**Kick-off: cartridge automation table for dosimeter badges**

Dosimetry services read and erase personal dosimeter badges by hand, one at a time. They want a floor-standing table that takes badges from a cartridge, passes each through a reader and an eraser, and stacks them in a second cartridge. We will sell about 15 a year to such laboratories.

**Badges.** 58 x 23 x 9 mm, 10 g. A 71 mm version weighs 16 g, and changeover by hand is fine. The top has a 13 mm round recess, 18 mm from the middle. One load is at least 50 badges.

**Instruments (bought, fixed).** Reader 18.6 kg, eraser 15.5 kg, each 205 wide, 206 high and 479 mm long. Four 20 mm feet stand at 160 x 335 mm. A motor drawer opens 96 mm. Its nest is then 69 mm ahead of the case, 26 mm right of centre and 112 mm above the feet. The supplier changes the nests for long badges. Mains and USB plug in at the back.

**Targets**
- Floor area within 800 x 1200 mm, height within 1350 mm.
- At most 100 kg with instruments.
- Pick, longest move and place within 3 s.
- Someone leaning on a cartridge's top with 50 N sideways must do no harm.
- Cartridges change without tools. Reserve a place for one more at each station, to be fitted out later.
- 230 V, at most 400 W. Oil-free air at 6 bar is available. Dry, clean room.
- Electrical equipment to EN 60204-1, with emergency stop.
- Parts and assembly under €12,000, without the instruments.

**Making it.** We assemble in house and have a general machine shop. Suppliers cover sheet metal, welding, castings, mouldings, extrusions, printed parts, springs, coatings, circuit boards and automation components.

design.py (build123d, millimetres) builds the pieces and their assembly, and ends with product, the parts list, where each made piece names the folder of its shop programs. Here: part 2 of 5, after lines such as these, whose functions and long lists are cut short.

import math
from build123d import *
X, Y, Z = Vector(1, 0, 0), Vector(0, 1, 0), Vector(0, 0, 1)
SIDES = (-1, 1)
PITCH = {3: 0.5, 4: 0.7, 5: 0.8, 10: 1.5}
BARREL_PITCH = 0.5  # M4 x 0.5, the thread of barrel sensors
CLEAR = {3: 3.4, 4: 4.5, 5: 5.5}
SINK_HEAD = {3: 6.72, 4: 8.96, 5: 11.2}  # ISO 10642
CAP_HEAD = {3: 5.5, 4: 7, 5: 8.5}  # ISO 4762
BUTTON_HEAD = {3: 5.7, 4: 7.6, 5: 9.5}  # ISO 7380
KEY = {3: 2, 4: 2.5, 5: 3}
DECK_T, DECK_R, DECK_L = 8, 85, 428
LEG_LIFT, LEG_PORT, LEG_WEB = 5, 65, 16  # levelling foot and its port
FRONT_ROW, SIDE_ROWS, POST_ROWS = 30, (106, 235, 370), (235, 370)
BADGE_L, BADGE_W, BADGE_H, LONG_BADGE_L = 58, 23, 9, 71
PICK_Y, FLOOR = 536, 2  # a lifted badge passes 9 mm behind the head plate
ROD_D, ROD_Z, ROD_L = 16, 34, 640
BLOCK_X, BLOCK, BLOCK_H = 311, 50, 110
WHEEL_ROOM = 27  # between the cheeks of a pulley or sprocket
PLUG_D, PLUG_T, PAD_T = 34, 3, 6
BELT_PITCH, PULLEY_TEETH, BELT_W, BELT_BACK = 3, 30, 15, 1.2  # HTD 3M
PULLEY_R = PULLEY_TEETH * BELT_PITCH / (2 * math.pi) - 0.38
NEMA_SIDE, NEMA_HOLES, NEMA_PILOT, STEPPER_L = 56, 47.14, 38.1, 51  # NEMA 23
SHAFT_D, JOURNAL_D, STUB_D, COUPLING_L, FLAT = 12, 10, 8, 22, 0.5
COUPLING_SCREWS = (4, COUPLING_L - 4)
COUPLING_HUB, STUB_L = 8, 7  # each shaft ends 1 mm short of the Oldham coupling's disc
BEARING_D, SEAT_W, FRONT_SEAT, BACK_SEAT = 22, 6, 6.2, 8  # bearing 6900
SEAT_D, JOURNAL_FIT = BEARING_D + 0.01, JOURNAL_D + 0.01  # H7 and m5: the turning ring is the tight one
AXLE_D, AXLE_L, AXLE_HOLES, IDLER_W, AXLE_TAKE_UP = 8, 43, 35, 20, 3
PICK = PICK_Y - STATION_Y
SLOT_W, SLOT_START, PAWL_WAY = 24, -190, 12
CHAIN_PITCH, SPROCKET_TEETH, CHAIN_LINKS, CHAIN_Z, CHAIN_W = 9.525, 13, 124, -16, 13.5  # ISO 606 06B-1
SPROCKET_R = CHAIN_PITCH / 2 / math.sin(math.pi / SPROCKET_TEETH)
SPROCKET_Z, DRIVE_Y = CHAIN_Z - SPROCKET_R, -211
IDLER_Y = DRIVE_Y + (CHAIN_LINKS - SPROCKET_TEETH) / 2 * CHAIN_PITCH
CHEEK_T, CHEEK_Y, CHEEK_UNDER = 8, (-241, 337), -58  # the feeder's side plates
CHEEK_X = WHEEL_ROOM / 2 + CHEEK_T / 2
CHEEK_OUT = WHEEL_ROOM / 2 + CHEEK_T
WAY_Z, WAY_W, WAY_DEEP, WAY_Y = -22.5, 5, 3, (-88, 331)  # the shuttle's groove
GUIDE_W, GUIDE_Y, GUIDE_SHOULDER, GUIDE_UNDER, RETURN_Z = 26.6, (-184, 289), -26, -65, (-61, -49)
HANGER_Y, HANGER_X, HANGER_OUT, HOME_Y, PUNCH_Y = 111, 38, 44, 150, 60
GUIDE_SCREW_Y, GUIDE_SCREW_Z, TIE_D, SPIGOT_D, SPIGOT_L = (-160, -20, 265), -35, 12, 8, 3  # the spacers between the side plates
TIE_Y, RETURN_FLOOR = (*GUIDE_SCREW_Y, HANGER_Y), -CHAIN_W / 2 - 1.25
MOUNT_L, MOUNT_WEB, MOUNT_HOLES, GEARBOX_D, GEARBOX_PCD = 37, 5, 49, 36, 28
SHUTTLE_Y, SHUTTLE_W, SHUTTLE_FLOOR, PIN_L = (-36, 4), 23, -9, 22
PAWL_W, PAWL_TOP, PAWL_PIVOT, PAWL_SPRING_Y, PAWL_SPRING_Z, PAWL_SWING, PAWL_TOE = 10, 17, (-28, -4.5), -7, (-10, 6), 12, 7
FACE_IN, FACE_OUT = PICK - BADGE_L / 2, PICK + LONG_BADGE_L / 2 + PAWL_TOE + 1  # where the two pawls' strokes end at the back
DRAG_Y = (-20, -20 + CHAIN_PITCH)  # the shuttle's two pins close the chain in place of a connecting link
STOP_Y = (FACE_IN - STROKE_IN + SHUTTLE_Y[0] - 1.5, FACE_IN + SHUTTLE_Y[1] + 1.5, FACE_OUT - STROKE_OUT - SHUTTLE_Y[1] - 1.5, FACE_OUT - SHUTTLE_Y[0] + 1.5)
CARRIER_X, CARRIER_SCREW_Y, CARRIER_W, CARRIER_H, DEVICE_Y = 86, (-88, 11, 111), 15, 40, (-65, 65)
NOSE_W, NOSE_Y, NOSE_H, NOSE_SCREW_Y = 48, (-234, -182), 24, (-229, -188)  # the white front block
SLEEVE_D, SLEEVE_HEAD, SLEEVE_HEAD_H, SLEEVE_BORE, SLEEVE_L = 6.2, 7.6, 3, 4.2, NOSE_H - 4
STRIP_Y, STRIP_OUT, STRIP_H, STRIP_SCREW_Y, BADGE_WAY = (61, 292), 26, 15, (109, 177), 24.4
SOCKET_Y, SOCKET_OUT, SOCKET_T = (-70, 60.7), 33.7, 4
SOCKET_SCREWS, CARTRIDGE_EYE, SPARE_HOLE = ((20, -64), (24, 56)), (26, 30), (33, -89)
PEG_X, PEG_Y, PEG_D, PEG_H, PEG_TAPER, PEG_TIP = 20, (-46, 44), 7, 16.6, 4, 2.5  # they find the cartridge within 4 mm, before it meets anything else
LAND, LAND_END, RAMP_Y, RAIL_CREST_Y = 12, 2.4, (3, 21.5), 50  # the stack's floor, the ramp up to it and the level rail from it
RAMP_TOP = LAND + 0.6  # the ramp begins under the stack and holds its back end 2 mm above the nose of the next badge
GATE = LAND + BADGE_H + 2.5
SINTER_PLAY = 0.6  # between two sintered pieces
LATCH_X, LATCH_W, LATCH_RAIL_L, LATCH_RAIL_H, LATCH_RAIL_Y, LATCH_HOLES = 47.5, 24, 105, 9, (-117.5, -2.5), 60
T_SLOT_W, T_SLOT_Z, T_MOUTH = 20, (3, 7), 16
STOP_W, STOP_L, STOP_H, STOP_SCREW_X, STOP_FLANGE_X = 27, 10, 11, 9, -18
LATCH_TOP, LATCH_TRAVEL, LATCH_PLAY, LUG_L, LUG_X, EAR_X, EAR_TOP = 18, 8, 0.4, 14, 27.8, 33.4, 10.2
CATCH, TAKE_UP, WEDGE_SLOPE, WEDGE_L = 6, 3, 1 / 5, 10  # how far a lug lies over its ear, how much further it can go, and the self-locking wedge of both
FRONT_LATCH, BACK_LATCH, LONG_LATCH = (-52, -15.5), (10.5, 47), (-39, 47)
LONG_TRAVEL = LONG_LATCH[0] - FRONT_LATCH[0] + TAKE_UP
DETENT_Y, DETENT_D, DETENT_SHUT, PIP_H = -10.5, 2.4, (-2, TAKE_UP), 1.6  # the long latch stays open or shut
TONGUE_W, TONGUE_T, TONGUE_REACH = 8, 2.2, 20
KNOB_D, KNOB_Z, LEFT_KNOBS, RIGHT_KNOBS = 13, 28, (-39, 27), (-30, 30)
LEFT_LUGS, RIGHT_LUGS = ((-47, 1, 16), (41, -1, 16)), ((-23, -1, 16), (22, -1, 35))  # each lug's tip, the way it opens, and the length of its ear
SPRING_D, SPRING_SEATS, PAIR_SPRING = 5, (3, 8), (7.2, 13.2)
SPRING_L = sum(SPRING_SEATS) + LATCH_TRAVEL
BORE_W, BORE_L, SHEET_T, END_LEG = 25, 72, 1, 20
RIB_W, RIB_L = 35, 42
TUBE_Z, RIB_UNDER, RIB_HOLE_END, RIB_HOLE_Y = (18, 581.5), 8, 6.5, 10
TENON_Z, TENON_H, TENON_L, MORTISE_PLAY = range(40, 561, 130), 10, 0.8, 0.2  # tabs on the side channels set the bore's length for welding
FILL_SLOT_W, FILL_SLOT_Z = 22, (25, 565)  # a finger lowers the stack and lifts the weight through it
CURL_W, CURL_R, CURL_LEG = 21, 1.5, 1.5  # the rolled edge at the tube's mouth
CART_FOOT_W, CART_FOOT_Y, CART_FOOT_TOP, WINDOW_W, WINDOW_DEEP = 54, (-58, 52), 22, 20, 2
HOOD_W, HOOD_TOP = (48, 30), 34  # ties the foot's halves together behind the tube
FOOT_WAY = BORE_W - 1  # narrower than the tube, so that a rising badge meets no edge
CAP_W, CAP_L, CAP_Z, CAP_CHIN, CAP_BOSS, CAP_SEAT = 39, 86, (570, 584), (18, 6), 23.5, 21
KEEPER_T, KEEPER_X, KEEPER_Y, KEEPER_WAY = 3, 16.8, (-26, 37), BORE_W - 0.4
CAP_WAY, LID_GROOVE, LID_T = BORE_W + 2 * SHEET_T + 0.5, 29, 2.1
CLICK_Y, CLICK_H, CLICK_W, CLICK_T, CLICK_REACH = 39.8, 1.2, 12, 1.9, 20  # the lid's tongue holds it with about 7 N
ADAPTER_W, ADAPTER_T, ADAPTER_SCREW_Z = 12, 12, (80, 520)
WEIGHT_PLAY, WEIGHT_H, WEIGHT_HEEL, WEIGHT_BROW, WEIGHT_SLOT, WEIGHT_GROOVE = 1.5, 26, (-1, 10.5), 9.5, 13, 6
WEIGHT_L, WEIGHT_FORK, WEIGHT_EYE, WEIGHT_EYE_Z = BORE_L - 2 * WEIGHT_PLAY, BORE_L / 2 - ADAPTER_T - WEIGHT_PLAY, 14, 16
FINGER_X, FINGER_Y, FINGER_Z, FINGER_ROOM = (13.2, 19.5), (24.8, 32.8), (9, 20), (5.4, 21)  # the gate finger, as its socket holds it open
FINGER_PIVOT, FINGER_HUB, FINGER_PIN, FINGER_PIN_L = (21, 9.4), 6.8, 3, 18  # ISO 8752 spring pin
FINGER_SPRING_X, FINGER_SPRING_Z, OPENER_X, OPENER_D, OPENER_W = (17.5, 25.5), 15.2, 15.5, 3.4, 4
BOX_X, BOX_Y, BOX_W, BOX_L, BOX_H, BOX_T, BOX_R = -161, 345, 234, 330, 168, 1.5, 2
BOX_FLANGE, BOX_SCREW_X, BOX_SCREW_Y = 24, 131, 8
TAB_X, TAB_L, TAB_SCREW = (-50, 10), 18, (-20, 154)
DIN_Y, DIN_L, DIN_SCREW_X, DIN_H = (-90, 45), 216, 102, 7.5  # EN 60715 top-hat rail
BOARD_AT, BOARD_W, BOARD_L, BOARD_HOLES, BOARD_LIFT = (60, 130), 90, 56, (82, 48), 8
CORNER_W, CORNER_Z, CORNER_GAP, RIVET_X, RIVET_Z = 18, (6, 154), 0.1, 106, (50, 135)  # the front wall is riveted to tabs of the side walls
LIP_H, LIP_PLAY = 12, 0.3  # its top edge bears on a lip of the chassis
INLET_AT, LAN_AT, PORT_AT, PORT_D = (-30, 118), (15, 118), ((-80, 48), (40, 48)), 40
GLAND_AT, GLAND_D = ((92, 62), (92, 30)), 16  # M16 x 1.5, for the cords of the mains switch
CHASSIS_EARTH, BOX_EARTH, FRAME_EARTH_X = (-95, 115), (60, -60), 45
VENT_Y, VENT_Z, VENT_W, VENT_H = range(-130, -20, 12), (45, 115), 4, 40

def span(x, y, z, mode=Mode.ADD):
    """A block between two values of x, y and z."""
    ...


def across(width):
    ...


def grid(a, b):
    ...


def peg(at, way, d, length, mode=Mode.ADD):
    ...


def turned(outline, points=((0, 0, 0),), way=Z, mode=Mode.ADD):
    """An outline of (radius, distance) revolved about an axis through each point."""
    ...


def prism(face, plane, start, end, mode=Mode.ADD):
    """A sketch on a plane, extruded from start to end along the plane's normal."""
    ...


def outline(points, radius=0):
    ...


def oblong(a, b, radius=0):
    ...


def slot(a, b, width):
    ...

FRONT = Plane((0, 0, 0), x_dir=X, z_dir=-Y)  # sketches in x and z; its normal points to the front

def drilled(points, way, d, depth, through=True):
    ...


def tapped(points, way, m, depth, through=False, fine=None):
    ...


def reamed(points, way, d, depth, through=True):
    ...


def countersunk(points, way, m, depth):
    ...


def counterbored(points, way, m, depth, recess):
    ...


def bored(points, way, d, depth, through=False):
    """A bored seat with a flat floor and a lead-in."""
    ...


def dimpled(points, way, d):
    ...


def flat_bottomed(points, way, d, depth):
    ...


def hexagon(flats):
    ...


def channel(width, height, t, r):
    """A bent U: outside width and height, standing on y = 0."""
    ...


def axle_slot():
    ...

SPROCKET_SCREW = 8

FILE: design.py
# ---------------------------------------------------------------- feeders


def cheek(side):
    """A feeder's side plate: bearing seat, shuttle groove and the idler's slot."""
    inner, into = side * WHEEL_ROOM / 2, X * side
    with BuildPart() as p:
        span((inner, side * CHEEK_OUT), CHEEK_Y, (CHEEK_UNDER, -DECK_T))
        prism(slot((WAY_Y[0], WAY_Z), (WAY_Y[1], WAY_Z), WAY_W), Plane.YZ, *sorted((inner, inner + side * WAY_DEEP)), Mode.SUBTRACT)
        prism(Pos(IDLER_Y, SPROCKET_Z) * axle_slot(), Plane.YZ, *across(AXLE_L), Mode.SUBTRACT)
        bored([(inner, DRIVE_Y, SPROCKET_Z)], into, SEAT_D, SEAT_W + 0.25)
        drilled([(inner, DRIVE_Y, SPROCKET_Z)], into, 18, CHEEK_T)
        drilled([(inner, y, GUIDE_SCREW_Z) for y in TIE_Y], into, CLEAR[4], CHEEK_T)
        bored([(inner, y, GUIDE_SCREW_Z) for y in TIE_Y], into, SPIGOT_D, SPIGOT_L + 0.5)
        drilled([(inner, PUNCH_Y, CHAIN_Z)], into, CLEAR[4], CHEEK_T)  # the chain pins are driven out through here
        tapped([(side * CHEEK_X, y, -DECK_T) for y in (*NOSE_SCREW_Y, *STRIP_SCREW_Y)], -Z, 4, 8.2)
        drilled([(side * CHEEK_X, CHEEK_Y[1], SPROCKET_Z)], -Y, CLEAR[4], CHEEK_Y[1] - IDLER_Y - AXLE_TAKE_UP)
        if side > 0:
            tapped([(inner, DRIVE_Y + y, SPROCKET_Z) for y in across(MOUNT_HOLES)], into, 4, CHEEK_T, True)
        else:
            reamed([(-CHEEK_OUT, y, WAY_Z) for y in STOP_Y], X, 2.97, CHEEK_T - WAY_DEEP)  # press fit for ISO 2338 3 m6
            tapped([(-CHEEK_OUT, HOME_Y, WAY_Z)], X, 4, CHEEK_T - WAY_DEEP, True, BARREL_PITCH)
    return p.part


def make_left_cheek():
    return cheek(-1)


def make_right_cheek():
    return cheek(1)


ROLLER_D, PLATE_H, ROLLER_W, LINK_PIN, BUSH_BORE = 6.35, 8.2, 5.72, 3.28, 3.33  # ISO 606 06B-1
TIE_GROUND = SPIGOT_D - 0.03
TIE_END = [(TIE_GROUND / 2 - 0.4, WHEEL_ROOM / 2 + SPIGOT_L), (TIE_GROUND / 2, WHEEL_ROOM / 2 + SPIGOT_L - 0.4), (TIE_GROUND / 2, WHEEL_ROOM / 2),
           (TIE_D / 2 - 0.4, WHEEL_ROOM / 2), (TIE_D / 2, WHEEL_ROOM / 2 - 0.4)]


def make_frame_spacer():
    """Ties the side plates together; its spigots bring their bearing seats and grooves into line."""
    end = TIE_END[0][1]
    with BuildPart() as p:
        turned([(0, end), *TIE_END, *[(r, -z) for r, z in reversed(TIE_END)], (0, -end)])
        drilled([(0, 0, end)], -Z, 4 - PITCH[4], 2 * end)
        for s in SIDES:
            tapped([(0, 0, s * end)], -Z * s, 4, 14)
    return p.part


def make_chain_guide():
    """The upper run rides on its rib and the lower one in its channel. One spacer places it; on the others it is free to grow."""
    half, bore = GUIDE_W / 2, TIE_D + 0.2
    with BuildPart() as p:
        span((-half, half), GUIDE_Y, (GUIDE_UNDER, GUIDE_SHOULDER))
        span(across(13), GUIDE_Y, (GUIDE_SHOULDER, CHAIN_Z - PLATE_H / 2 - 0.4))
        span(across(5), GUIDE_Y, (GUIDE_SHOULDER, CHAIN_Z - ROLLER_D / 2))
        span((RETURN_FLOOR, half), GUIDE_Y, RETURN_Z, Mode.SUBTRACT)
        drilled([(half, HANGER_Y, GUIDE_SCREW_Z)], -X, bore, GUIDE_W)
        for y in GUIDE_SCREW_Y:
            prism(slot((y - 1.5, GUIDE_SCREW_Z), (y + 1.5, GUIDE_SCREW_Z), bore), Plane.YZ, -half, half, Mode.SUBTRACT)
    return p.part


def make_hanger_block():
    with BuildPart() as p:
        span((CHEEK_OUT, HANGER_OUT), across(20), (GUIDE_SCREW_Z - 8, -DECK_T))
        tapped([(HANGER_X, 0, -DECK_T)], -Z, 5, 11)
        drilled([(HANGER_OUT, 0, GUIDE_SCREW_Z)], -X, CLEAR[4], HANGER_OUT - CHEEK_OUT)
    return p.part


GEARBOX_HOLES = grid(*(GEARBOX_PCD * math.cos(math.radians(45)),) * 2)


def make_motor_mount():
    """A bridge over the coupling, with the gearmotor's pilot in its web."""
    with BuildPart() as p:
        span((0, MOUNT_L), across(MOUNT_HOLES + 11), across(GEARBOX_D + 4))
        span((0, MOUNT_L - MOUNT_WEB), across(MOUNT_HOLES - 11), across(GEARBOX_D + 4), Mode.SUBTRACT)
        bored([(MOUNT_L, 0, 0)], -X, 22, MOUNT_WEB, True)
        drilled([(MOUNT_L, y, z) for y, z in GEARBOX_HOLES], -X, CLEAR[3], MOUNT_WEB)
        drilled([(MOUNT_L, y, 0) for y in across(MOUNT_HOLES)], -X, CLEAR[4], MOUNT_L)
    return p.part


def make_shuttle():
    """Straddles the chain and joins its ends, with a pin through the bush of each; the pawl's face is y = 0."""
    under = WAY_Z - WAY_W / 2 + 0.1
    with BuildPart() as p:
        span(across(SHUTTLE_W), SHUTTLE_Y, (under, -0.5))
        span(across(WHEEL_ROOM + 2 * WAY_DEEP - 0.5), SHUTTLE_Y, (under, under + WAY_W - 0.2))
        span(across(CHAIN_W + 0.1), SHUTTLE_Y, (under, CHAIN_Z + PLATE_H / 2 + 0.1), Mode.SUBTRACT)
        span(across(PAWL_W + 0.4), SHUTTLE_Y, (SHUTTLE_FLOOR, 0), Mode.SUBTRACT)
        flat_bottomed([(0, PAWL_SPRING_Y, SHUTTLE_FLOOR)], -Z, 4.6, SHUTTLE_FLOOR - PAWL_SPRING_Z[0])
        reamed([(SHUTTLE_W / 2, y, z) for y, z in (PAWL_PIVOT, *[(y, CHAIN_Z) for y in DRAG_Y])], -X, 2.97, SHUTTLE_W)  # press fits for ISO 2338 3 m6
    return p.part


PAWL_CHIN = SHUTTLE_FLOOR + 5.9


def pawl(*toe):
    """Pushes with its upright face and ducks by its sloped back; its tail stops it."""
    side = outline([(-35, SHUTTLE_FLOOR), (-31, SHUTTLE_FLOOR), (-12, PAWL_CHIN), (0, PAWL_CHIN), *toe, (0, PAWL_TOP), (-2, PAWL_TOP), (-29, 0), (-35, -2)])
    with BuildPart() as p:
        prism(side, Plane.YZ, *across(PAWL_W))
        if toe:
            fillet(p.edges().filter_by(Axis.X).sort_by_distance((0, *toe[-1]))[0], 3.5)
        drilled([(PAWL_W / 2, *PAWL_PIVOT)], -X, 3.1, PAWL_W)
        flat_bottomed([(0, PAWL_SPRING_Y, PAWL_CHIN)], Z, 4.6, PAWL_SPRING_Z[1] - PAWL_CHIN)
    return p.part


def make_pawl():
    return pawl()


def make_output_pawl():
    """Its toe lifts the badge's tail as the ramp lifts the nose, so that the badge goes under the stack nearly level."""
    return pawl((PAWL_TOE, -0.5), (PAWL_TOE, FLOOR - 0.5), (0, LAND - 0.2))


def coil(d, wire, length):
    with BuildPart() as p:
        peg((0, 0, 0), Z, d, length)
        peg((0, 0, 0), Z, d - 2 * wire, length, Mode.SUBTRACT)
    return p.part


PAWL_SPRING = (4, 0.3, PAWL_SPRING_Z[1] - PAWL_SPRING_Z[0])
LATCH_SPRING = (SPRING_D, 0.5, SPRING_L)
FINGER_SPRING = (4, 0.4, FINGER_SPRING_X[1] - FINGER_SPRING_X[0])


def make_pawl_spring():
    return coil(*PAWL_SPRING)


def make_latch_spring():
    return coil(*LATCH_SPRING)


def make_finger_spring():
    return coil(*FINGER_SPRING)


def track_strip(side):
    """Its ledge carries the badge to the pick point, its wall guides it."""
    with BuildPart() as p:
        span((side * PAWL_WAY / 2, side * STRIP_OUT), STRIP_Y, (0, FLOOR))
        span((side * BADGE_WAY / 2, side * STRIP_OUT), STRIP_Y, (0, STRIP_H))
        countersunk([(side * CHEEK_X, y, STRIP_H) for y in STRIP_SCREW_Y], -Z, 4, STRIP_H)
        if side < 0:
            tapped([(-STRIP_OUT, PICK, FLOOR + 4)], X, 4, STRIP_OUT - BADGE_WAY / 2, True, BARREL_PITCH)
    return p.part


def make_left_strip():
    return track_strip(-1)


def make_right_strip():
    return track_strip(1)


def make_front_block():
    """Covers the slot's front end, and takes the feeder's four front screws."""
    with BuildPart() as p:
        prism(oblong(across(NOSE_W + 1), (NOSE_Y[0] - 0.5, NOSE_Y[1] + 0.5), 2.5), Plane.XY, 0, 7)
        prism(oblong(across(NOSE_W), NOSE_Y, 2), Plane.XY, 7, NOSE_H)
        fillet(p.edges().group_by(Axis.Z)[-1], 1)
        span(across(SLOT_W), (NOSE_Y[0] + 3, NOSE_Y[1] + 1), (0, NOSE_H - 3), Mode.SUBTRACT)
        wide, narrow, step = SLEEVE_HEAD / 2 + 0.2, SLEEVE_D / 2 + 0.2, NOSE_H - SLEEVE_L + SLEEVE_HEAD_H
        turned([(0, 0), (wide, 0), (wide, step), (narrow, step), (narrow, NOSE_H), (0, NOSE_H)], [(s * CHEEK_X, y, NOSE_H) for s in SIDES for y in NOSE_SCREW_Y], -Z, Mode.SUBTRACT)
    return p.part


SLEEVE_OUTLINE = [(SLEEVE_D / 2 - 0.2, 0), (SLEEVE_D / 2, 0.2), (SLEEVE_D / 2, SLEEVE_L - SLEEVE_HEAD_H), (SLEEVE_HEAD / 2, SLEEVE_L - SLEEVE_HEAD_H), (SLEEVE_HEAD / 2, SLEEVE_L)]


def make_screw_sleeve():
    """Takes a front block screw's preload down to the deck; its collar holds the block."""
    with BuildPart() as p:
        turned([(SLEEVE_BORE / 2, 0), *SLEEVE_OUTLINE, (SLEEVE_BORE / 2, SLEEVE_L)])
    return p.part


CREST, SOCKET_FLOOR = LAND - 0.3, FLOOR - 0.3  # each step on a badge's way out of the stack, or on from the strips, goes down
FINGER_MIDDLE = sum(FINGER_Y) / 2


def socket(side, output):
    """Half of the cartridge's seat. At the output a ramp leads up under the stack; at the input a rail carries the badge level until it is clear of the gate."""
    inner, (start, foot), back = side * PAWL_WAY / 2, RAMP_Y, SOCKET_Y[1]
    ramp = [(start, SOCKET_FLOOR), (foot, SOCKET_FLOOR), (start + 1, RAMP_TOP), (start, RAMP_TOP)]
    rail = [(start, SOCKET_FLOOR), (back, SOCKET_FLOOR), (back, SOCKET_T), (RAIL_CREST_Y, CREST), (start + 2, CREST), (start, CREST - 0.8)]
    opener = slot((OPENER_X, SOCKET_T / 2), (OPENER_X, FINGER_Z[0] - OPENER_D / 2), OPENER_D)
    with BuildPart() as p:
        span((inner, side * SOCKET_OUT), SOCKET_Y, (0, SOCKET_T))
        span((inner, side * (BADGE_WAY / 2 + 0.4)), (start, back), (SOCKET_FLOOR, SOCKET_T), Mode.SUBTRACT)
        prism(outline(ramp if output else rail), Plane.YZ, *sorted((inner, side * (FOOT_WAY / 2 - SINTER_PLAY))))
        turned([(0, 0), (PEG_D / 2, 0), (PEG_D / 2, PEG_H - PEG_TAPER), (PEG_TIP / 2, PEG_H), (0, PEG_H)], [(side * PEG_X, y, SOCKET_T) for y in PEG_Y])
        if side > 0:
            prism(opener, FRONT, *[y - FINGER_MIDDLE for y in across(OPENER_W)])  # rocks the gate finger open
        countersunk([(side * x, y, SOCKET_T) for x, y in SOCKET_SCREWS], -Z, 3, SOCKET_T)
        drilled([(side * CARTRIDGE_EYE[0], CARTRIDGE_EYE[1], SOCKET_T)], -Z, 5, SOCKET_T)
    return p.part


def make_left_input_socket():
    return socket(-1, False)


def make_right_input_socket():
    return socket(1, False)


def make_left_socket():
    return socket(-1, True)


def make_right_socket():
    return socket(1, True)


DEVICE_Z = -DECK_T - CARRIER_H / 2 - 4


def make_carrier_bar():
    """Hangs under a deck plate and carries the sensor box or the valves."""
    with BuildPart() as p:
        span(across(CARRIER_W), (CARRIER_SCREW_Y[0] - 9, CARRIER_SCREW_Y[-1] + 9), (-DECK_T - CARRIER_H, -DECK_T))
        tapped([(0, y, -DECK_T) for y in CARRIER_SCREW_Y], -Z, 5, 11)
        tapped([(-CARRIER_W / 2, y, DEVICE_Z) for y in DEVICE_Y], X, 4, CARRIER_W, True)
    return p.part


# ---------------------------------------------------------------- latches


PIP_ON_RAIL = DETENT_Y - LATCH_RAIL_Y[1]
DETENT_GROOVE = [PIP_ON_RAIL + y for y in DETENT_SHUT]


def latch_rail(holes):
    span(across(LATCH_W), across(LATCH_RAIL_L), (0, LATCH_RAIL_H))
    span(across(T_SLOT_W), across(LATCH_RAIL_L), T_SLOT_Z, Mode.SUBTRACT)
    span(across(T_MOUTH), across(LATCH_RAIL_L), (T_SLOT_Z[0], LATCH_RAIL_H), Mode.SUBTRACT)
    countersunk([(0, y, T_SLOT_Z[0]) for y in holes], -Z, 3, T_SLOT_Z[0])


def make_spare_rail():
    with BuildPart() as p:
        latch_rail(across(LATCH_HOLES))
    return p.part


def make_latch_rail():
    """A dimple holds the long latch open; a short groove keeps it shut, wherever its wedges come tight."""
    floor, r = T_SLOT_Z[0], DETENT_D / 2
    with BuildPart() as p:
        latch_rail((0, *across(LATCH_HOLES)))
        dimpled([(0, y, floor) for y in (PIP_ON_RAIL - LONG_TRAVEL, *DETENT_GROOVE)], -Z, DETENT_D)
        prism(outline([(-r, floor), (0, floor - r), (r, floor)]), FRONT, -DETENT_GROOVE[1], -DETENT_GROOVE[0], Mode.SUBTRACT)
    return p.part


def stop_block():
    prism(oblong(across(STOP_W), across(STOP_L), 2), Plane.XY, 0, STOP_H)
    counterbored([(STOP_SCREW_X, 0, STOP_H)], -Z, 3, STOP_H, 3)


def make_rail_end():
    with BuildPart() as p:
        prism(oblong((STOP_FLANGE_X - 4.5, 0), across(STOP_L), 2), Plane.XY, 0, 3)
        stop_block()
        drilled([(STOP_FLANGE_X, 0, 3)], -Z, CLEAR[3], 3)
    return p.part


def make_rail_stop():
    with BuildPart() as p:
        stop_block()
    return p.part


RUNNER_UNDER, LATCH_UNDER = T_SLOT_Z[0] + 0.3 + LATCH_PLAY, LATCH_RAIL_H + LATCH_PLAY  # a shut latch is wedged up against the lips of its T-slot


def runner(y, z, top):
    """What lies in a latch rail's T-slot."""
    span(across(T_SLOT_W - 0.7), y, z)
    span(across(T_MOUTH - 0.7), y, (z[0], top))


def make_spring_block():
    with BuildPart() as p:
        runner(across(STOP_L), (T_SLOT_Z[0], T_SLOT_Z[1] - LATCH_PLAY), LATCH_TOP - 1)
        span(across(LATCH_W), across(STOP_L), (LATCH_UNDER, LATCH_TOP - 1))
        counterbored([(0, 0, LATCH_TOP - 1)], -Z, 3, LATCH_TOP - 1 - T_SLOT_Z[0], 3)
        for s in SIDES:
            flat_bottomed([(PAIR_SPRING[0], s * STOP_L / 2, PAIR_SPRING[1])], -Y * s, SPRING_D + 0.5, SPRING_SEATS[0])
    return p.part


def on_wedge(along):
    """The point of the face between lug and ear that lies so far behind the lug's tip."""
    return along, EAR_TOP + (CATCH - along) * WEDGE_SLOPE


def latch(side, y, knobs, lugs):
    """A slide on the rail at that side. Its lugs wedge over the cartridge's ears and take up all play; it is drawn back by its knob to let a cartridge in or out."""
    section = [on_wedge(0), on_wedge(WEDGE_L), (LUG_L, on_wedge(WEDGE_L)[1]), (LUG_L, LATCH_TOP), (0, LATCH_TOP)]
    runner(y, (RUNNER_UNDER, T_SLOT_Z[1]), LATCH_TOP)
    prism(oblong(across(LATCH_W), y, 1.5), Plane.XY, LATCH_UNDER, LATCH_TOP)
    for tip, opens, _ in lugs:
        lug = outline([(tip + opens * along, z) for along, z in section])
        prism(lug, Plane.YZ, *sorted((-side * (LATCH_W / 2 - 2), -side * (LATCH_X - LUG_X))))
    flat_bottomed([(0, k, LATCH_TOP) for k in knobs], -Z, 5, 7.5)  # for heat-set inserts


def make_front_latch():
    with BuildPart() as p:
        latch(-1, FRONT_LATCH, LEFT_KNOBS[:1], LEFT_LUGS[:1])
        flat_bottomed([(PAIR_SPRING[0], FRONT_LATCH[1], PAIR_SPRING[1])], -Y, SPRING_D + 0.5, SPRING_SEATS[1])
    return p.part


def make_back_latch():
    with BuildPart() as p:
        latch(-1, BACK_LATCH, LEFT_KNOBS[1:], LEFT_LUGS[1:])
        flat_bottomed([(PAIR_SPRING[0], BACK_LATCH[0], PAIR_SPRING[1])], Y, SPRING_D + 0.5, SPRING_SEATS[1])
    return p.part


TONGUE_Y = (DETENT_Y - TONGUE_REACH, DETENT_Y + 2.5)


def make_long_latch():
    """Has no spring. The pip on a tongue in its runner drops into the rail at either end, so that it stays open while the other two are pinched."""
    with BuildPart() as p:
        latch(1, LONG_LATCH, RIGHT_KNOBS, RIGHT_LUGS)
        span(across(TONGUE_W + 2), (TONGUE_Y[0], TONGUE_Y[1] + 1), (RUNNER_UNDER, RUNNER_UNDER + 2 * TONGUE_T), Mode.SUBTRACT)
        span(across(TONGUE_W), TONGUE_Y, (RUNNER_UNDER, RUNNER_UNDER + TONGUE_T))
        turned([(0, 0), (PIP_H + 0.3, 0), (0.3, PIP_H), (0, PIP_H)], [(0, DETENT_Y, RUNNER_UNDER)], -Z)
        flat_bottomed([(x, y + (4 if x == 0 else 0) - 2, LATCH_TOP) for x in (-6, 0, 6) for y in range(-12, 13, 8)], -Z, 3, 1)  # the grip's dimples
    return p.part


# ---------------------------------------------------------------- cartridge

TUBE_W, TUBE_OUT = BORE_W + 2 * SHEET_T, BORE_L / 2 + SHEET_T
FOOT_HOLES = [(y, RIB_UNDER + RIB_HOLE_END) for y in (-RIB_HOLE_Y, 0, RIB_HOLE_Y)]
CAP_HOLES = [(y, TUBE_Z[1] - RIB_HOLE_END) for y in (-RIB_HOLE_Y, RIB_HOLE_Y)]
RIB_HOLES = FOOT_HOLES + CAP_HOLES
RIB_FLANGE = (RIB_W - TUBE_W) / 2
MORTISE_AT = TUBE_OUT - RIB_L / 2 + SHEET_T / 2  # from the outside of an end channel's web
CURL_Z = TUBE_Z[1] - CURL_R - SHEET_T
KEEPER_HOLES = [(s * KEEPER_X, y) for s in SIDES for y in KEEPER_Y]
CLINCH_D = 4.2


def end_channel(under):
    """A U with slots in its legs for the side channels' tabs; the outside of its web is y = 0."""
    prism(channel(TUBE_W, END_LEG, SHEET_T, SHEET_T), Plane.XY, under, TUBE_Z[1])
    with Locations(*[(0, MORTISE_AT, z) for z in TENON_Z]):
        Box(TUBE_W, SHEET_T + MORTISE_PLAY, TENON_H + MORTISE_PLAY, mode=Mode.SUBTRACT)


def make_front_channel():
    """Reaches down into the foot, so that the lowest badge already lies against steel. Its top edge is rolled outward."""
    with BuildSketch() as curl:
        with Locations((-CURL_R, CURL_Z)):
            Circle(CURL_R + SHEET_T)
            Circle(CURL_R, mode=Mode.SUBTRACT)
            Rectangle(4 * CURL_R, 2 * CURL_R, align=(Align.CENTER, Align.MAX), mode=Mode.SUBTRACT)
        add(oblong((-2 * CURL_R - SHEET_T, -2 * CURL_R), (CURL_Z - CURL_LEG, CURL_Z)))
        add(oblong((0, SHEET_T), (CURL_Z - SHEET_T, CURL_Z)))
    with BuildPart() as p:
        end_channel(TUBE_Z[0])
        span(across(CURL_W + 2 * SHEET_T), (0, SHEET_T), (CURL_Z - SHEET_T, TUBE_Z[1]), Mode.SUBTRACT)
        prism(curl.sketch, Plane.YZ, *across(CURL_W))
    return p.part


def make_back_channel():
    with BuildPart() as p:
        end_channel(GATE)
        drilled([(0, 0, z) for z in ADAPTER_SCREW_Z], Y, CLEAR[3], SHEET_T)
    return p.part


def side_channel():
    """Its tabs hold the end channels in place while the tube is stitch welded round a mandrel of the bore's size."""
    prism(channel(RIB_L, RIB_FLANGE, SHEET_T, SHEET_T), Plane.XY, RIB_UNDER, TUBE_Z[1])
    with Locations(*[(x, RIB_FLANGE + TENON_L / 2, z) for x in across(RIB_L - SHEET_T) for z in TENON_Z]):
        Box(SHEET_T, TENON_L, TENON_H)
    drilled([(y, 0, z) for y, z in RIB_HOLES], Y, CLINCH_D, SHEET_T)


def make_side_channel():
    with BuildPart() as p:
        side_channel()
    return p.part


def fill_slot():
    return oblong(FILL_SLOT_Z, across(FILL_SLOT_W), 6)


def make_slotted_channel():
    """The left side. A finger through its slot carries the stack down as the badges are laid in, and brings the weight up."""
    with BuildPart() as p:
        side_channel()
        prism(fill_slot(), Plane.ZX, 0, SHEET_T, Mode.SUBTRACT)
    return p.part


FINGER_PIN_Y = [FINGER_MIDDLE + y for y in across(FINGER_PIN_L)]

def make_cartridge_foot():
    """The stack stands on its ledges; the pawl passes between them and the badge leaves at the back, under the hood."""
    top, half, back, wall, front, ledge = CART_FOOT_TOP, CART_FOOT_W / 2, CART_FOOT_Y[1], FOOT_WAY / 2, -BORE_L / 2 - 0.5, TUBE_Z[0] - 0.3
    ear = lambda length: [(CATCH - length, SOCKET_T), (CATCH, SOCKET_T), on_wedge(CATCH), on_wedge(CATCH - WEDGE_L), (CATCH - length, on_wedge(CATCH - WEDGE_L)[1])]
    hood = outline([(-HOOD_W[0] / 2, top), (HOOD_W[0] / 2, top), (HOOD_W[1] / 2, HOOD_TOP), (-HOOD_W[1] / 2, HOOD_TOP)])
    way = outline([(front, GATE + 0.5), (front, LAND), (LAND_END - 0.6, LAND), (LAND_END, LAND - 0.3), (LAND_END, SOCKET_T), (back, SOCKET_T), (back, GATE + 1.5), (TUBE_OUT, GATE + 0.5)])
    funnel = outline([(-wall, ledge - 2.5), (wall, ledge - 2.5), (wall + 0.9, ledge), (-wall - 0.9, ledge)])
    mouth = outline([(-wall, back - 6), (wall, back - 6), (wall + 1, back), (-wall - 1, back)])
    bore = PEG_D / 2 + SINTER_PLAY / 2
    peg_hole = [(0, 0), (bore + 2, 0), (bore, 3.5), (bore, PEG_H - PEG_TAPER + 0.4), (PEG_TIP / 2 + 0.5, PEG_H + 0.4), (0, PEG_H + 0.4)]
    seat, over_spring, (floor, roof) = FINGER_SPRING_X[1], FINGER_SPRING_Z + 2.8, FINGER_ROOM
    pocket = outline([(wall, floor), (seat, floor), (seat, over_spring), (FINGER_X[1] + 2.5, over_spring), (FINGER_X[1], roof), (wall, roof)])
    with BuildPart() as p:
        prism(oblong((-half, half), CART_FOOT_Y, 3), Plane.XY, SOCKET_T, top)
        fillet(p.edges().group_by(Axis.Z)[-1], 1)
        prism(hood, FRONT, 1 - back, -RIB_L / 2 - 0.2)
        for side, lugs in zip(SIDES, (LEFT_LUGS, RIGHT_LUGS)):
            for tip, opens, length in lugs:
                prism(outline([(tip + opens * along, z) for along, z in ear(length)]), Plane.YZ, *sorted((side * (half - 1), side * EAR_X)))
        prism(way, Plane.YZ, -wall, wall, Mode.SUBTRACT)
        prism(mouth, Plane.XY, SOCKET_T, GATE + 0.5, Mode.SUBTRACT)
        prism(oblong(across(PAWL_WAY), (0, TUBE_Z[0]), 1.5), FRONT, -back, -CART_FOOT_Y[0], Mode.SUBTRACT)
        span(across(WINDOW_W), (CART_FOOT_Y[0], CART_FOOT_Y[0] + WINDOW_DEEP), (LAND, TUBE_Z[0]), Mode.SUBTRACT)
        for s in SIDES:
            span((s * wall, s * RIB_W / 2), across(RIB_L + 0.4), (RIB_UNDER, top), Mode.SUBTRACT)
            span((s * wall, s * (wall + 2.4)), across(RIB_L - 2 * SHEET_T - 0.8), (RIB_UNDER, ledge))  # the way's wall goes on inside the side channel
            turned([(0, 0), (3.2, 0), (3.2, 4), (1.7, 4), (1.7, half - RIB_W / 2), (0, half - RIB_W / 2)], [(s * half, y, z) for y, z in FOOT_HOLES], -X * s, Mode.SUBTRACT)
            turned(peg_hole, [(s * PEG_X, y, SOCKET_T) for y in PEG_Y], Z, Mode.SUBTRACT)
        span(across(TUBE_W + SINTER_PLAY), across(2 * TUBE_OUT + SINTER_PLAY), (ledge, HOOD_TOP), Mode.SUBTRACT)
        prism(funnel, FRONT, -TUBE_OUT, -front, Mode.SUBTRACT)
        # The gate finger's pocket, its spring's spigot, the window for the socket's opener and the hole for its pin
        prism(pocket, FRONT, -FINGER_Y[1] - 0.4, -FINGER_Y[0] + 0.4, Mode.SUBTRACT)
        peg((seat, FINGER_MIDDLE, FINGER_SPRING_Z), -X, 2.6, 2)
        span((wall, OPENER_X + OPENER_D / 2 + SINTER_PLAY), [FINGER_MIDDLE + y for y in across(OPENER_W + 2 * SINTER_PLAY)], (SOCKET_T, floor), Mode.SUBTRACT)
        peg((FINGER_PIVOT[0], back, FINGER_PIVOT[1]), -Y, FINGER_PIN, back - FINGER_PIN_Y[0], Mode.SUBTRACT)
        peg((FINGER_PIVOT[0], back, FINGER_PIVOT[1]), -Y, CLEAR[3], back - PEG_Y[1], Mode.SUBTRACT)
    return p.part


def make_gate_finger():
    """A rocker. Off the table its spring tips it behind the lowest badge, or against a long badge's side, until its chin meets the foot; the socket's opener lifts the chin."""
    (nose, back), (chin, top), (x, z) = FINGER_X, FINGER_Z, FINGER_PIVOT
    with BuildPart() as p:
        prism(outline([(nose, chin), (back, chin), (back, FINGER_SPRING_Z + 3.1), (back - 2.5, top), (nose, top)]), FRONT, -FINGER_Y[1], -FINGER_Y[0])
        peg((x, FINGER_Y[0], z), Y, FINGER_HUB, FINGER_Y[1] - FINGER_Y[0])
        drilled([(x, FINGER_Y[0], z)], Y, CLEAR[3], FINGER_Y[1] - FINGER_Y[0])
        flat_bottomed([(back, FINGER_MIDDLE, FINGER_SPRING_Z)], -X, FINGER_SPRING[0] + 0.6, back - FINGER_SPRING_X[0])
    return p.part


def finger_swing(corner, z):
    """The angle, positive as it opens, at which the nose's corner of that height comes to z."""
    out, up = FINGER_PIVOT[0] - FINGER_X[0], corner - FINGER_PIVOT[1]
    return math.degrees(math.asin((z - FINGER_PIVOT[1]) / math.hypot(out, up)) - math.atan2(up, out))


def make_stack_weight():
    """Rides on the stack and keeps the top badges flat. It straddles the adapter and lets the pawls pass under it.
    A first badge wedges under its sloped heel; its brow is cut back, so that it tilts freely meanwhile. A fingertip lifts it by its eye."""
    half = WEIGHT_L / 2
    side = outline([(2.5 - half, 0), (WEIGHT_HEEL[0], 0), (half, WEIGHT_HEEL[1]), (half, WEIGHT_H), (WEIGHT_BROW - half, WEIGHT_H), (-half, 5), (-half, 1.5)])
    with BuildPart() as p:
        prism(side, Plane.YZ, *across(BADGE_W))
        span(across(WEIGHT_SLOT), (-half, half), (0, WEIGHT_GROOVE), Mode.SUBTRACT)
        span(across(WEIGHT_SLOT), (WEIGHT_FORK, half), (0, WEIGHT_H), Mode.SUBTRACT)
        drilled([(BADGE_W / 2, 0, WEIGHT_EYE_Z)], -X, WEIGHT_EYE, BADGE_W)
    return p.part


def weight_tilt(corner, wall):
    """The angle, positive with the front going down, at which that top corner meets a wall as the weight rocks on its heel."""
    along = corner - WEIGHT_HEEL[0]
    return math.degrees(math.atan2(along, WEIGHT_H) - math.asin((wall - WEIGHT_HEEL[0]) / math.hypot(along, WEIGHT_H)))


def click(height):
    """The section of the lid's ridge, and of its notch in the cap."""
    return outline([(CLICK_Y - height - 0.2, TUBE_Z[1]), (CLICK_Y - 0.2, TUBE_Z[1] - height), (CLICK_Y + 0.2, TUBE_Z[1] - height), (CLICK_Y + height + 0.2, TUBE_Z[1])])


def make_cartridge_cap():
    """A U round the tube's mouth, open at the front, with a rounded boss over each side channel."""
    (under, top), front, (run, rise) = CAP_Z, -CAP_L / 2, CAP_CHIN
    with BuildPart() as p:
        prism(oblong(across(2 * CAP_BOSS), CAP_Z, 3), FRONT, *across(RIB_L - 8))
        prism(oblong(across(CAP_W), across(CAP_L), 2), Plane.XY, under, top)
        prism(outline([(front, under), (front + run, under), (front, under + rise)]), Plane.YZ, *across(CAP_W), Mode.SUBTRACT)
        span(across(CAP_WAY), (front, TUBE_OUT + 0.3), CAP_Z, Mode.SUBTRACT)
        span(across(RIB_W), across(RIB_L + 0.4), (under, TUBE_Z[1]), Mode.SUBTRACT)
        span(across(LID_GROOVE), across(CAP_L), (TUBE_Z[1], top), Mode.SUBTRACT)
        prism(click(CLICK_H + 0.1), Plane.YZ, *across(CLICK_W + 2), Mode.SUBTRACT)
        for s in SIDES:
            counterbored([(s * CAP_BOSS, y, z) for y, z in CAP_HOLES], -X * s, 3, CAP_BOSS - RIB_W / 2, CAP_BOSS - CAP_SEAT)
        flat_bottomed([(x, y, top) for x, y in KEEPER_HOLES], -Z, 1.75, 8)
    return p.part


def make_lid_keeper():
    """A U, open at the back, that roofs the lid's groove; badges are filled between its arms."""
    with BuildPart() as p:
        with BuildSketch():
            RectangleRounded(CAP_W, CAP_L, 2)
            add(oblong(across(KEEPER_WAY), (-BORE_L / 2, CAP_L), 1), mode=Mode.SUBTRACT)
        extrude(amount=KEEPER_T)
        drilled([(x, y, KEEPER_T) for x, y in KEEPER_HOLES], -Z, 2.5, KEEPER_T)
    return p.part


CLICK_ROOT = CLICK_Y - CLICK_REACH


def make_cartridge_lid():
    """Lies flush in the keeper and slides out backward under the thumb. A ridge on a tongue in its underside clicks into the cap."""
    under, back = TUBE_Z[1], CAP_L / 2
    with BuildPart() as p:
        prism(oblong(across(LID_GROOVE - SINTER_PLAY), (-TUBE_OUT - 2, back), 1.5), Plane.XY, under, under + LID_T)
        prism(oblong(across(KEEPER_WAY - SINTER_PLAY), (-BORE_L / 2, back), 1.5), Plane.XY, under, CAP_Z[1] + KEEPER_T)
        span(across(CLICK_W + 2), (CLICK_ROOT, back), (under, under + 2 * CLICK_T), Mode.SUBTRACT)
        span(across(CLICK_W), (CLICK_ROOT, back - 1), (under, under + CLICK_T))
        prism(click(CLICK_H), Plane.YZ, *across(CLICK_W))
    return p.part


def make_badge_adapter():
    """Shortens the bore for 58 mm badges and forms their gate; without it the cartridge takes 71 mm ones."""
    with BuildPart() as p:
        span(across(ADAPTER_W), (-ADAPTER_T, 0), (GATE, TUBE_Z[1] - 1))
        tapped([(0, 0, z) for z in ADAPTER_SCREW_Z], -Y, 3, 8.5)
    return p.part


# ---------------------------------------------------------------- control box

BOX_HOLES, CHASSIS_HOLES = ([(s * BOX_SCREW_X, y - BOX_Y + way * BOX_SCREW_Y) for s in SIDES for y in POST_ROWS] for way in SIDES)
DIN_HOLES = [(s * DIN_SCREW_X, y) for y in DIN_Y for s in SIDES]
STANDOFF_HOLES = [(BOARD_AT[0] + x, BOARD_AT[1] + y) for x, y in grid(*BOARD_HOLES)]
BOX_BEND = BOX_R + BOX_T
BACK_WALL_W = BOX_W - 2 * BOX_BEND - 1
INLET_CUT, INLET_SCREWS, NUT_HOLE = (34, 26), 44, 5.4  # IEC 60320 C20, M4 press nut
LAN_CUT = (15, 19.5)  # keystone
BACK_CUTS = ((INLET_AT, INLET_CUT), (LAN_AT, LAN_CUT))


def box_section():
    """The floor and the side walls, with their flanges turned outward."""
    half, top = BOX_W / 2, BOX_H
    with BuildSketch() as s:
        right = [(half, 0), (half, top - BOX_T), (half + BOX_FLANGE, top - BOX_T), (half + BOX_FLANGE, top), (half - BOX_T, top), (half - BOX_T, BOX_T)]
        add(outline(right + [(-x, z) for x, z in reversed(right)]))
        for (x, z), r in zip((right[0], right[1], right[4], right[5]), (BOX_BEND, BOX_R, BOX_BEND, BOX_R)):
            fillet([v for v in s.vertices() if abs(abs(v.X) - x) + abs(v.Y - z) < 0.01], r)
    return s.sketch


def folded(*inside):
    """Sheet that is bent clockwise round the corners of its inner face."""
    with BuildSketch() as s:
        with BuildLine():
            FilletPolyline(*inside, radius=BOX_R)
            offset(amount=BOX_T, side=Side.LEFT)
        make_face()
    return s.sketch


RIVET_HOLES = [(s * RIVET_X, z) for s in SIDES for z in RIVET_Z]
CORNER_Y = BOX_T + CORNER_GAP - BOX_L / 2  # where the side walls' tabs lie behind the front wall
SIDE_FRONT = CORNER_Y + BOX_BEND
LIP_Y = 2 * BOX_T + LIP_PLAY - BOX_L / 2  # the back of the chassis's lip


def make_control_box():
    """A bare tray, open at the back: it comes off downward and leaves the chassis and its cables in place; its earth lead lets it stand on the floor."""
    front, side = BOX_T - BOX_L / 2, BOX_W / 2 - BOX_T
    with BuildPart() as p:
        prism(box_section(), FRONT, -BOX_L / 2, -SIDE_FRONT)
        prism(folded((0, BOX_T), (front, BOX_T), (front, BOX_H)), Plane.YZ, *across(BOX_W - 2 * BOX_BEND))
        for s in SIDES:
            corner = [(s * side, 0), (s * side, CORNER_Y + BOX_T), (s * (BOX_W / 2 - CORNER_W), CORNER_Y + BOX_T)]
            prism(folded(*corner[::s]), Plane.XY, *CORNER_Z)
        for y in VENT_Y:
            for z in VENT_Z:
                prism(slot((y, z - VENT_H / 2), (y, z + VENT_H / 2), VENT_W), Plane.YZ, *across(BOX_W), Mode.SUBTRACT)
        drilled([(x, y, BOX_H) for x, y in BOX_HOLES], -Z, 6.5, BOX_T)
        drilled([(x, y, BOX_H) for x, y in CHASSIS_HOLES], -Z, 12, BOX_T)
        drilled([(*TAB_SCREW, BOX_T)], -Z, CLEAR[5], BOX_T)
        drilled([(*BOX_EARTH, BOX_T)], -Z, 4, BOX_T)
        drilled([(x, y, z) for x, z in RIVET_HOLES for y in (-BOX_L / 2, CORNER_Y)], Y, 4.2, BOX_T)
    return p.part


def make_box_chassis():
    """Screwed under the cross members. The electrics hang from its roof, all cables pass its back wall, and its lip backs the tray's front wall."""
    back, roof = BOX_L / 2 - BOX_T, BOX_H + BOX_T
    with BuildPart() as p:
        prism(folded((LIP_Y, roof - LIP_H), (LIP_Y, BOX_H), (back, BOX_H), (back, 2 * BOX_T), (BOX_L / 2 - TAB_L, 2 * BOX_T)), Plane.YZ, *across(BACK_WALL_W))
        span(across(BOX_W + 2 * BOX_FLANGE), (LIP_Y + BOX_R, back - BOX_R), (BOX_H, roof))
        for edge, x in zip(across(BOX_W), TAB_X):
            span((edge, x), across(BOX_L), (0, BOX_T + BOX_BEND), Mode.SUBTRACT)
        drilled([(x, y, roof) for x, y in BOX_HOLES + CHASSIS_HOLES], -Z, 6, BOX_T)
        drilled([(x, y, roof) for x, y in DIN_HOLES] + [(*TAB_SCREW, 2 * BOX_T)], -Z, NUT_HOLE, BOX_T)
        drilled([(x, y, roof) for x, y in STANDOFF_HOLES], -Z, CLINCH_D, BOX_T)
        drilled([(*CHASSIS_EARTH, roof)], -Z, 4, BOX_T)
        drilled([(x, BOX_L / 2, z) for x, z in PORT_AT], -Y, PORT_D, BOX_T)
        drilled([(x, BOX_L / 2, z) for x, z in GLAND_AT], -Y, GLAND_D + 0.3, BOX_T)
        drilled([(INLET_AT[0] + x, BOX_L / 2, INLET_AT[1]) for x in across(INLET_SCREWS)], -Y, CLINCH_D, BOX_T)
        for middle, (wide, high) in BACK_CUTS:
            prism(Pos(*middle) * oblong(across(wide), across(high), 0.5), FRONT, -BOX_L / 2, -back, Mode.SUBTRACT)
    return p.part


def make_driver_board():
    """Two current-limited H-bridges for the feeders' gearmotors."""
    with BuildPart() as p:
        with BuildSketch():
            Rectangle(BOARD_W, BOARD_L)
            with GridLocations(*BOARD_HOLES, 2, 2):
                Circle(1.6, mode=Mode.SUBTRACT)
        extrude(amount=1.6)
    return p.part


# ---------------------------------------------------------------- bought parts


def shank(m, length):
    return [(0, -length), (0.39 * m, -length), (m / 2, 0.11 * m - length)]


def make_cap_screw(m, length):
    r = CAP_HEAD[m] / 2
    with BuildPart() as p:
        turned([*shank(m, length), (m / 2, 0), (r, 0), (r, 0.9 * m), (r - 0.1 * m, m), (0, m)])
        prism(hexagon(m - 1 if m > 3 else 2.5), Plane.XY, 0.45 * m, m, Mode.SUBTRACT)
    return p.part


def make_button_screw(m, length):
    r = BUTTON_HEAD[m] / 2
    with BuildPart() as p:
        turned([*shank(m, length), (m / 2, 0), (r, 0), (r, 0.08 * m), (0.9 * r, 0.22 * m), (0.42 * r, 0.55 * m), (0, 0.55 * m)])
        prism(hexagon(KEY[m]), Plane.XY, 0.15 * m, m, Mode.SUBTRACT)
    return p.part


def make_sunk_screw(m, length):
    r = SINK_HEAD[m] / 2
    with BuildPart() as p:
        turned([*shank(m, length), (m / 2, m / 2 - r), (r, 0), (0, 0)])
        prism(hexagon(KEY[m]), Plane.XY, -0.44 * m, 0, Mode.SUBTRACT)
    return p.part


def make_set_screw(m, length):
    with BuildPart() as p:
        turned([*shank(m, length), (m / 2, 0), (0, 0)])
        prism(hexagon(m / 2), Plane.XY, -0.39 * length, 0, Mode.SUBTRACT)
    return p.part


def make_tapping_screw(d, length):
    with BuildPart() as p:
        turned([(0, -length), (0.1 * d, -length), (d / 2, 0.8 * d - length), (d / 2, 0), (0.95 * d, 0), (0.95 * d, 0.48 * d), (0.62 * d, 0.83 * d), (0, 0.83 * d)])
        for size in ((d, 0.2 * d), (0.2 * d, d)):
            span(across(size[0]), across(size[1]), (0.4 * d, d), Mode.SUBTRACT)
    return p.part


NUT_H = 3.2


def make_nut(high=NUT_H):
    with BuildPart() as p:
        extrude(hexagon(7), high)
        peg((0, 0, 0), Z, 4, high, Mode.SUBTRACT)
    return p.part


def ring(d, bore, start, end):
    with BuildPart() as p:
        turned([(bore / 2, start), (d / 2, start), (d / 2, end), (bore / 2, end)])
    return p.part


def make_dowel(length, d=3):
    with BuildPart() as p:
        peg((0, 0, 0), Z, d, length)
        chamfer(p.edges().filter_by(GeomType.CIRCLE), d / 10)
    return p.part


def make_spring_pin(d, length):
    """Drawn as fitted."""
    r, wall = d / 2, d / 5
    with BuildPart() as p:
        turned([(r - wall, 0), (r, 0), (r, wall - length), (r - 0.4 * wall, -length), (r - wall, -length)])
        span(across(0.6 * wall), (0, r), (-length, 0), Mode.SUBTRACT)
    return p.part


def make_rivet():
    """Drawn as set, through two sheets."""
    grip, head = 2 * BOX_T + CORNER_GAP, [(3.5, 0), (3, 1.1), (1.8, 2), (0, 2.4)]
    with BuildPart() as p:
        turned([*head[::-1], (2, 0), (2, -grip), *[(r, -grip - z) for r, z in head]])
    return p.part


TOOTHED_T = 0.8


def make_toothed_washer(m):
    """Drawn pressed flat."""
    with BuildPart() as p:
        with BuildSketch():
            Circle(m)
            Circle(m / 2 + 0.15, mode=Mode.SUBTRACT)
            with PolarLocations(m, 10):
                Rectangle(m / 2, m / 8, mode=Mode.SUBTRACT)
        extrude(amount=TOOTHED_T)
    return p.part


def make_press_nut(m):
    body, neck, high = {3: (6.3, CLINCH_D, 1.5), 4: (7.9, NUT_HOLE, 2)}[m]
    with BuildPart() as p:
        turned([(m / 2, -0.9), (neck / 2, -0.9), (neck / 2, 0), (body / 2, 0), (body / 2, high), (m / 2, high)])
    return p.part


def make_earth_stud():
    with BuildPart() as p:
        turned([(0, 0), (2, 0), (2, 11.5), (1.55, 12), (0, 12)])
    return p.part


def make_levelling_foot():
    with BuildPart() as p:
        turned([(0, -LEG_LIFT), (11, -LEG_LIFT), (11, -3.5), (0, -3.5)])
        prism(hexagon(17), Plane.XY, -3.5, 0)
        peg((0, 0, 0), Z, 10, 25)
    return p.part


def make_idler_plug():
    """Its rib is 0.5 mm larger than the hole."""
    r = PLUG_D / 2
    with BuildPart() as p:
        turned([(0, PLUG_T), (r, PLUG_T), (r, 2), (r + 0.25, 2), (r + 0.25, 0.8), (r - 0.3, 0), (r - 2, 0), (r - 2, 1.2), (0, 1.2)])
    return p.part


def make_guide_rod():
    with BuildPart() as p:
        peg((-ROD_L / 2, 0, 0), X, ROD_D, ROD_L)
        chamfer(p.edges().filter_by(GeomType.CIRCLE), 0.8)
    return p.part


def idler_seats():
    """Two N7 seats for 688 bearings, with a shoulder between them."""
    half, r = IDLER_W / 2, (16 - 0.014) / 2
    turned([(0, -half), (r, -half), (r, 5 - half), (7, 5 - half), (7, half - 5), (r, half - 5), (r, half), (0, half)], mode=Mode.SUBTRACT)


def pulley():
    Cylinder(PULLEY_R, BELT_W + 2)
    with PolarLocations(PULLEY_R - 0.2, PULLEY_TEETH, 180 / PULLEY_TEETH):
        Cylinder(0.95, BELT_W + 2, mode=Mode.SUBTRACT)
    for s in SIDES:
        peg((0, 0, s * (BELT_W / 2 + 1)), Z * s, 32, (IDLER_W - BELT_W) / 2 - 1)


def make_drive_pulley():
    with BuildPart() as p:
        pulley()
        Cylinder(SHAFT_D / 2, IDLER_W, mode=Mode.SUBTRACT)
        peg((0, 0, 0), X, 4, PULLEY_R, Mode.SUBTRACT)
    return p.part


def make_idler_pulley():
    with BuildPart() as p:
        pulley()
        idler_seats()
    return p.part


def make_belt():
    """An open length with both ends in the anchor; drawn closed and without its teeth."""
    with BuildPart() as p:
        with BuildSketch(Plane.XZ):
            SlotCenterToCenter(2 * BLOCK_X, 2 * (PULLEY_R + BELT_BACK))
            SlotCenterToCenter(2 * BLOCK_X, 2 * PULLEY_R, mode=Mode.SUBTRACT)
        extrude(amount=BELT_W / 2, both=True)
    return p.part


def make_coupling():
    with BuildPart() as p:
        hub = [(0, COUPLING_HUB), (STUB_D / 2, COUPLING_HUB), (STUB_D / 2, 0), (9.5, 0), (9.5, COUPLING_HUB), (9, COUPLING_HUB)]
        turned([*hub, *[(r, COUPLING_L - z) for r, z in reversed(hub)]])
        for z in COUPLING_SCREWS:
            peg((0, 0, z), X, 4, 10, Mode.SUBTRACT)
    return p.part


def motor_output(length, rotor_d, rotor):
    """The shaft, with its flat toward +x, and what turns inside; the motor's face is z = 0 and its body lies toward +z."""
    with BuildPart() as p:
        peg((0, 0, -length), Z, STUB_D, length + rotor[1] + 4)
        peg((0, 0, rotor[0]), Z, rotor_d, rotor[1] - rotor[0])
        span((STUB_D / 2 - FLAT, STUB_D), across(STUB_D), (-length, -3), Mode.SUBTRACT)
    return p.part


def motor_room(rotor_d, rotor):
    peg((0, 0, -3), Z, STUB_D + 0.1, rotor[1] + 7.2, Mode.SUBTRACT)
    peg((0, 0, rotor[0] - 0.1), Z, rotor_d + 0.3, rotor[1] - rotor[0] + 0.2, Mode.SUBTRACT)


STEPPER_ROTOR, GEARBOX_ROTOR = (38, (9, 42)), (26, (6, 14))


def make_stepper():
    with BuildPart() as p:
        prism(oblong(across(NEMA_SIDE), across(NEMA_SIDE), 4), Plane.XY, 0, STEPPER_L)
        with Locations((0, 0, 5 + STEPPER_L / 2)), GridLocations(NEMA_SIDE, NEMA_SIDE, 2, 2):
            Box(18, 18, STEPPER_L, mode=Mode.SUBTRACT)
        peg((0, 0, 0), -Z, NEMA_PILOT - 0.04, 1.6)
        peg((0, 0, STEPPER_L), Z, 36, 13)
        span((-NEMA_SIDE / 2 - 8, 0), across(18), (STEPPER_L - 14, STEPPER_L - 2))
        drilled([(x, y, 0) for x, y in grid(NEMA_HOLES, NEMA_HOLES)], Z, 5, 5)
        motor_room(*STEPPER_ROTOR)
    return p.part


def make_stepper_rotor():
    return motor_output(21, *STEPPER_ROTOR)


GEARMOTOR_L = 96


def make_gearmotor():
    with BuildPart() as p:
        turned([(0, -2), (10.98, -2), (10.98, 0), (GEARBOX_D / 2, 0), (GEARBOX_D / 2, 32), (17.5, 32), (17.5, 82), (15, 82), (15, GEARMOTOR_L), (0, GEARMOTOR_L)])
        flat_bottomed([(x, y, 0) for x, y in GEARBOX_HOLES], Z, 3, 5.7)
        motor_room(*GEARBOX_ROTOR)
    return p.part


def make_gearmotor_shaft():
    return motor_output(20, *GEARBOX_ROTOR)


def sprocket():
    seat = ROLLER_D / 2
    Cylinder(SPROCKET_R + 2, 5.2)
    gap = outline([(0, -seat), (4, -seat - 2), (4, seat + 2), (0, seat)]) + Face(Wire.make_circle(seat))
    for k in range(SPROCKET_TEETH):
        prism(Rot(0, 0, k * 360 / SPROCKET_TEETH) * Pos(SPROCKET_R, 0) * gap, Plane.XY, -3, 3, Mode.SUBTRACT)


def make_drive_sprocket():
    with BuildPart() as p:
        sprocket()
        peg((0, 0, 0), Z, 24, WHEEL_ROOM / 2 - 1)
        Cylinder(SHAFT_D / 2, WHEEL_ROOM, mode=Mode.SUBTRACT)
        peg((0, 0, SPROCKET_SCREW), X, 4, 12, Mode.SUBTRACT)
    return p.part


def make_idler_sprocket():
    with BuildPart() as p:
        sprocket()
        Cylinder(10, IDLER_W)
        idler_seats()
    return p.part


CHAIN_PHASE = (FACE_IN + DRAG_Y[0] - DRIVE_Y) / CHAIN_PITCH % 1
CHAIN_RUN = (CHAIN_LINKS - SPROCKET_TEETH) / 2
TOOTH = 360 / SPROCKET_TEETH
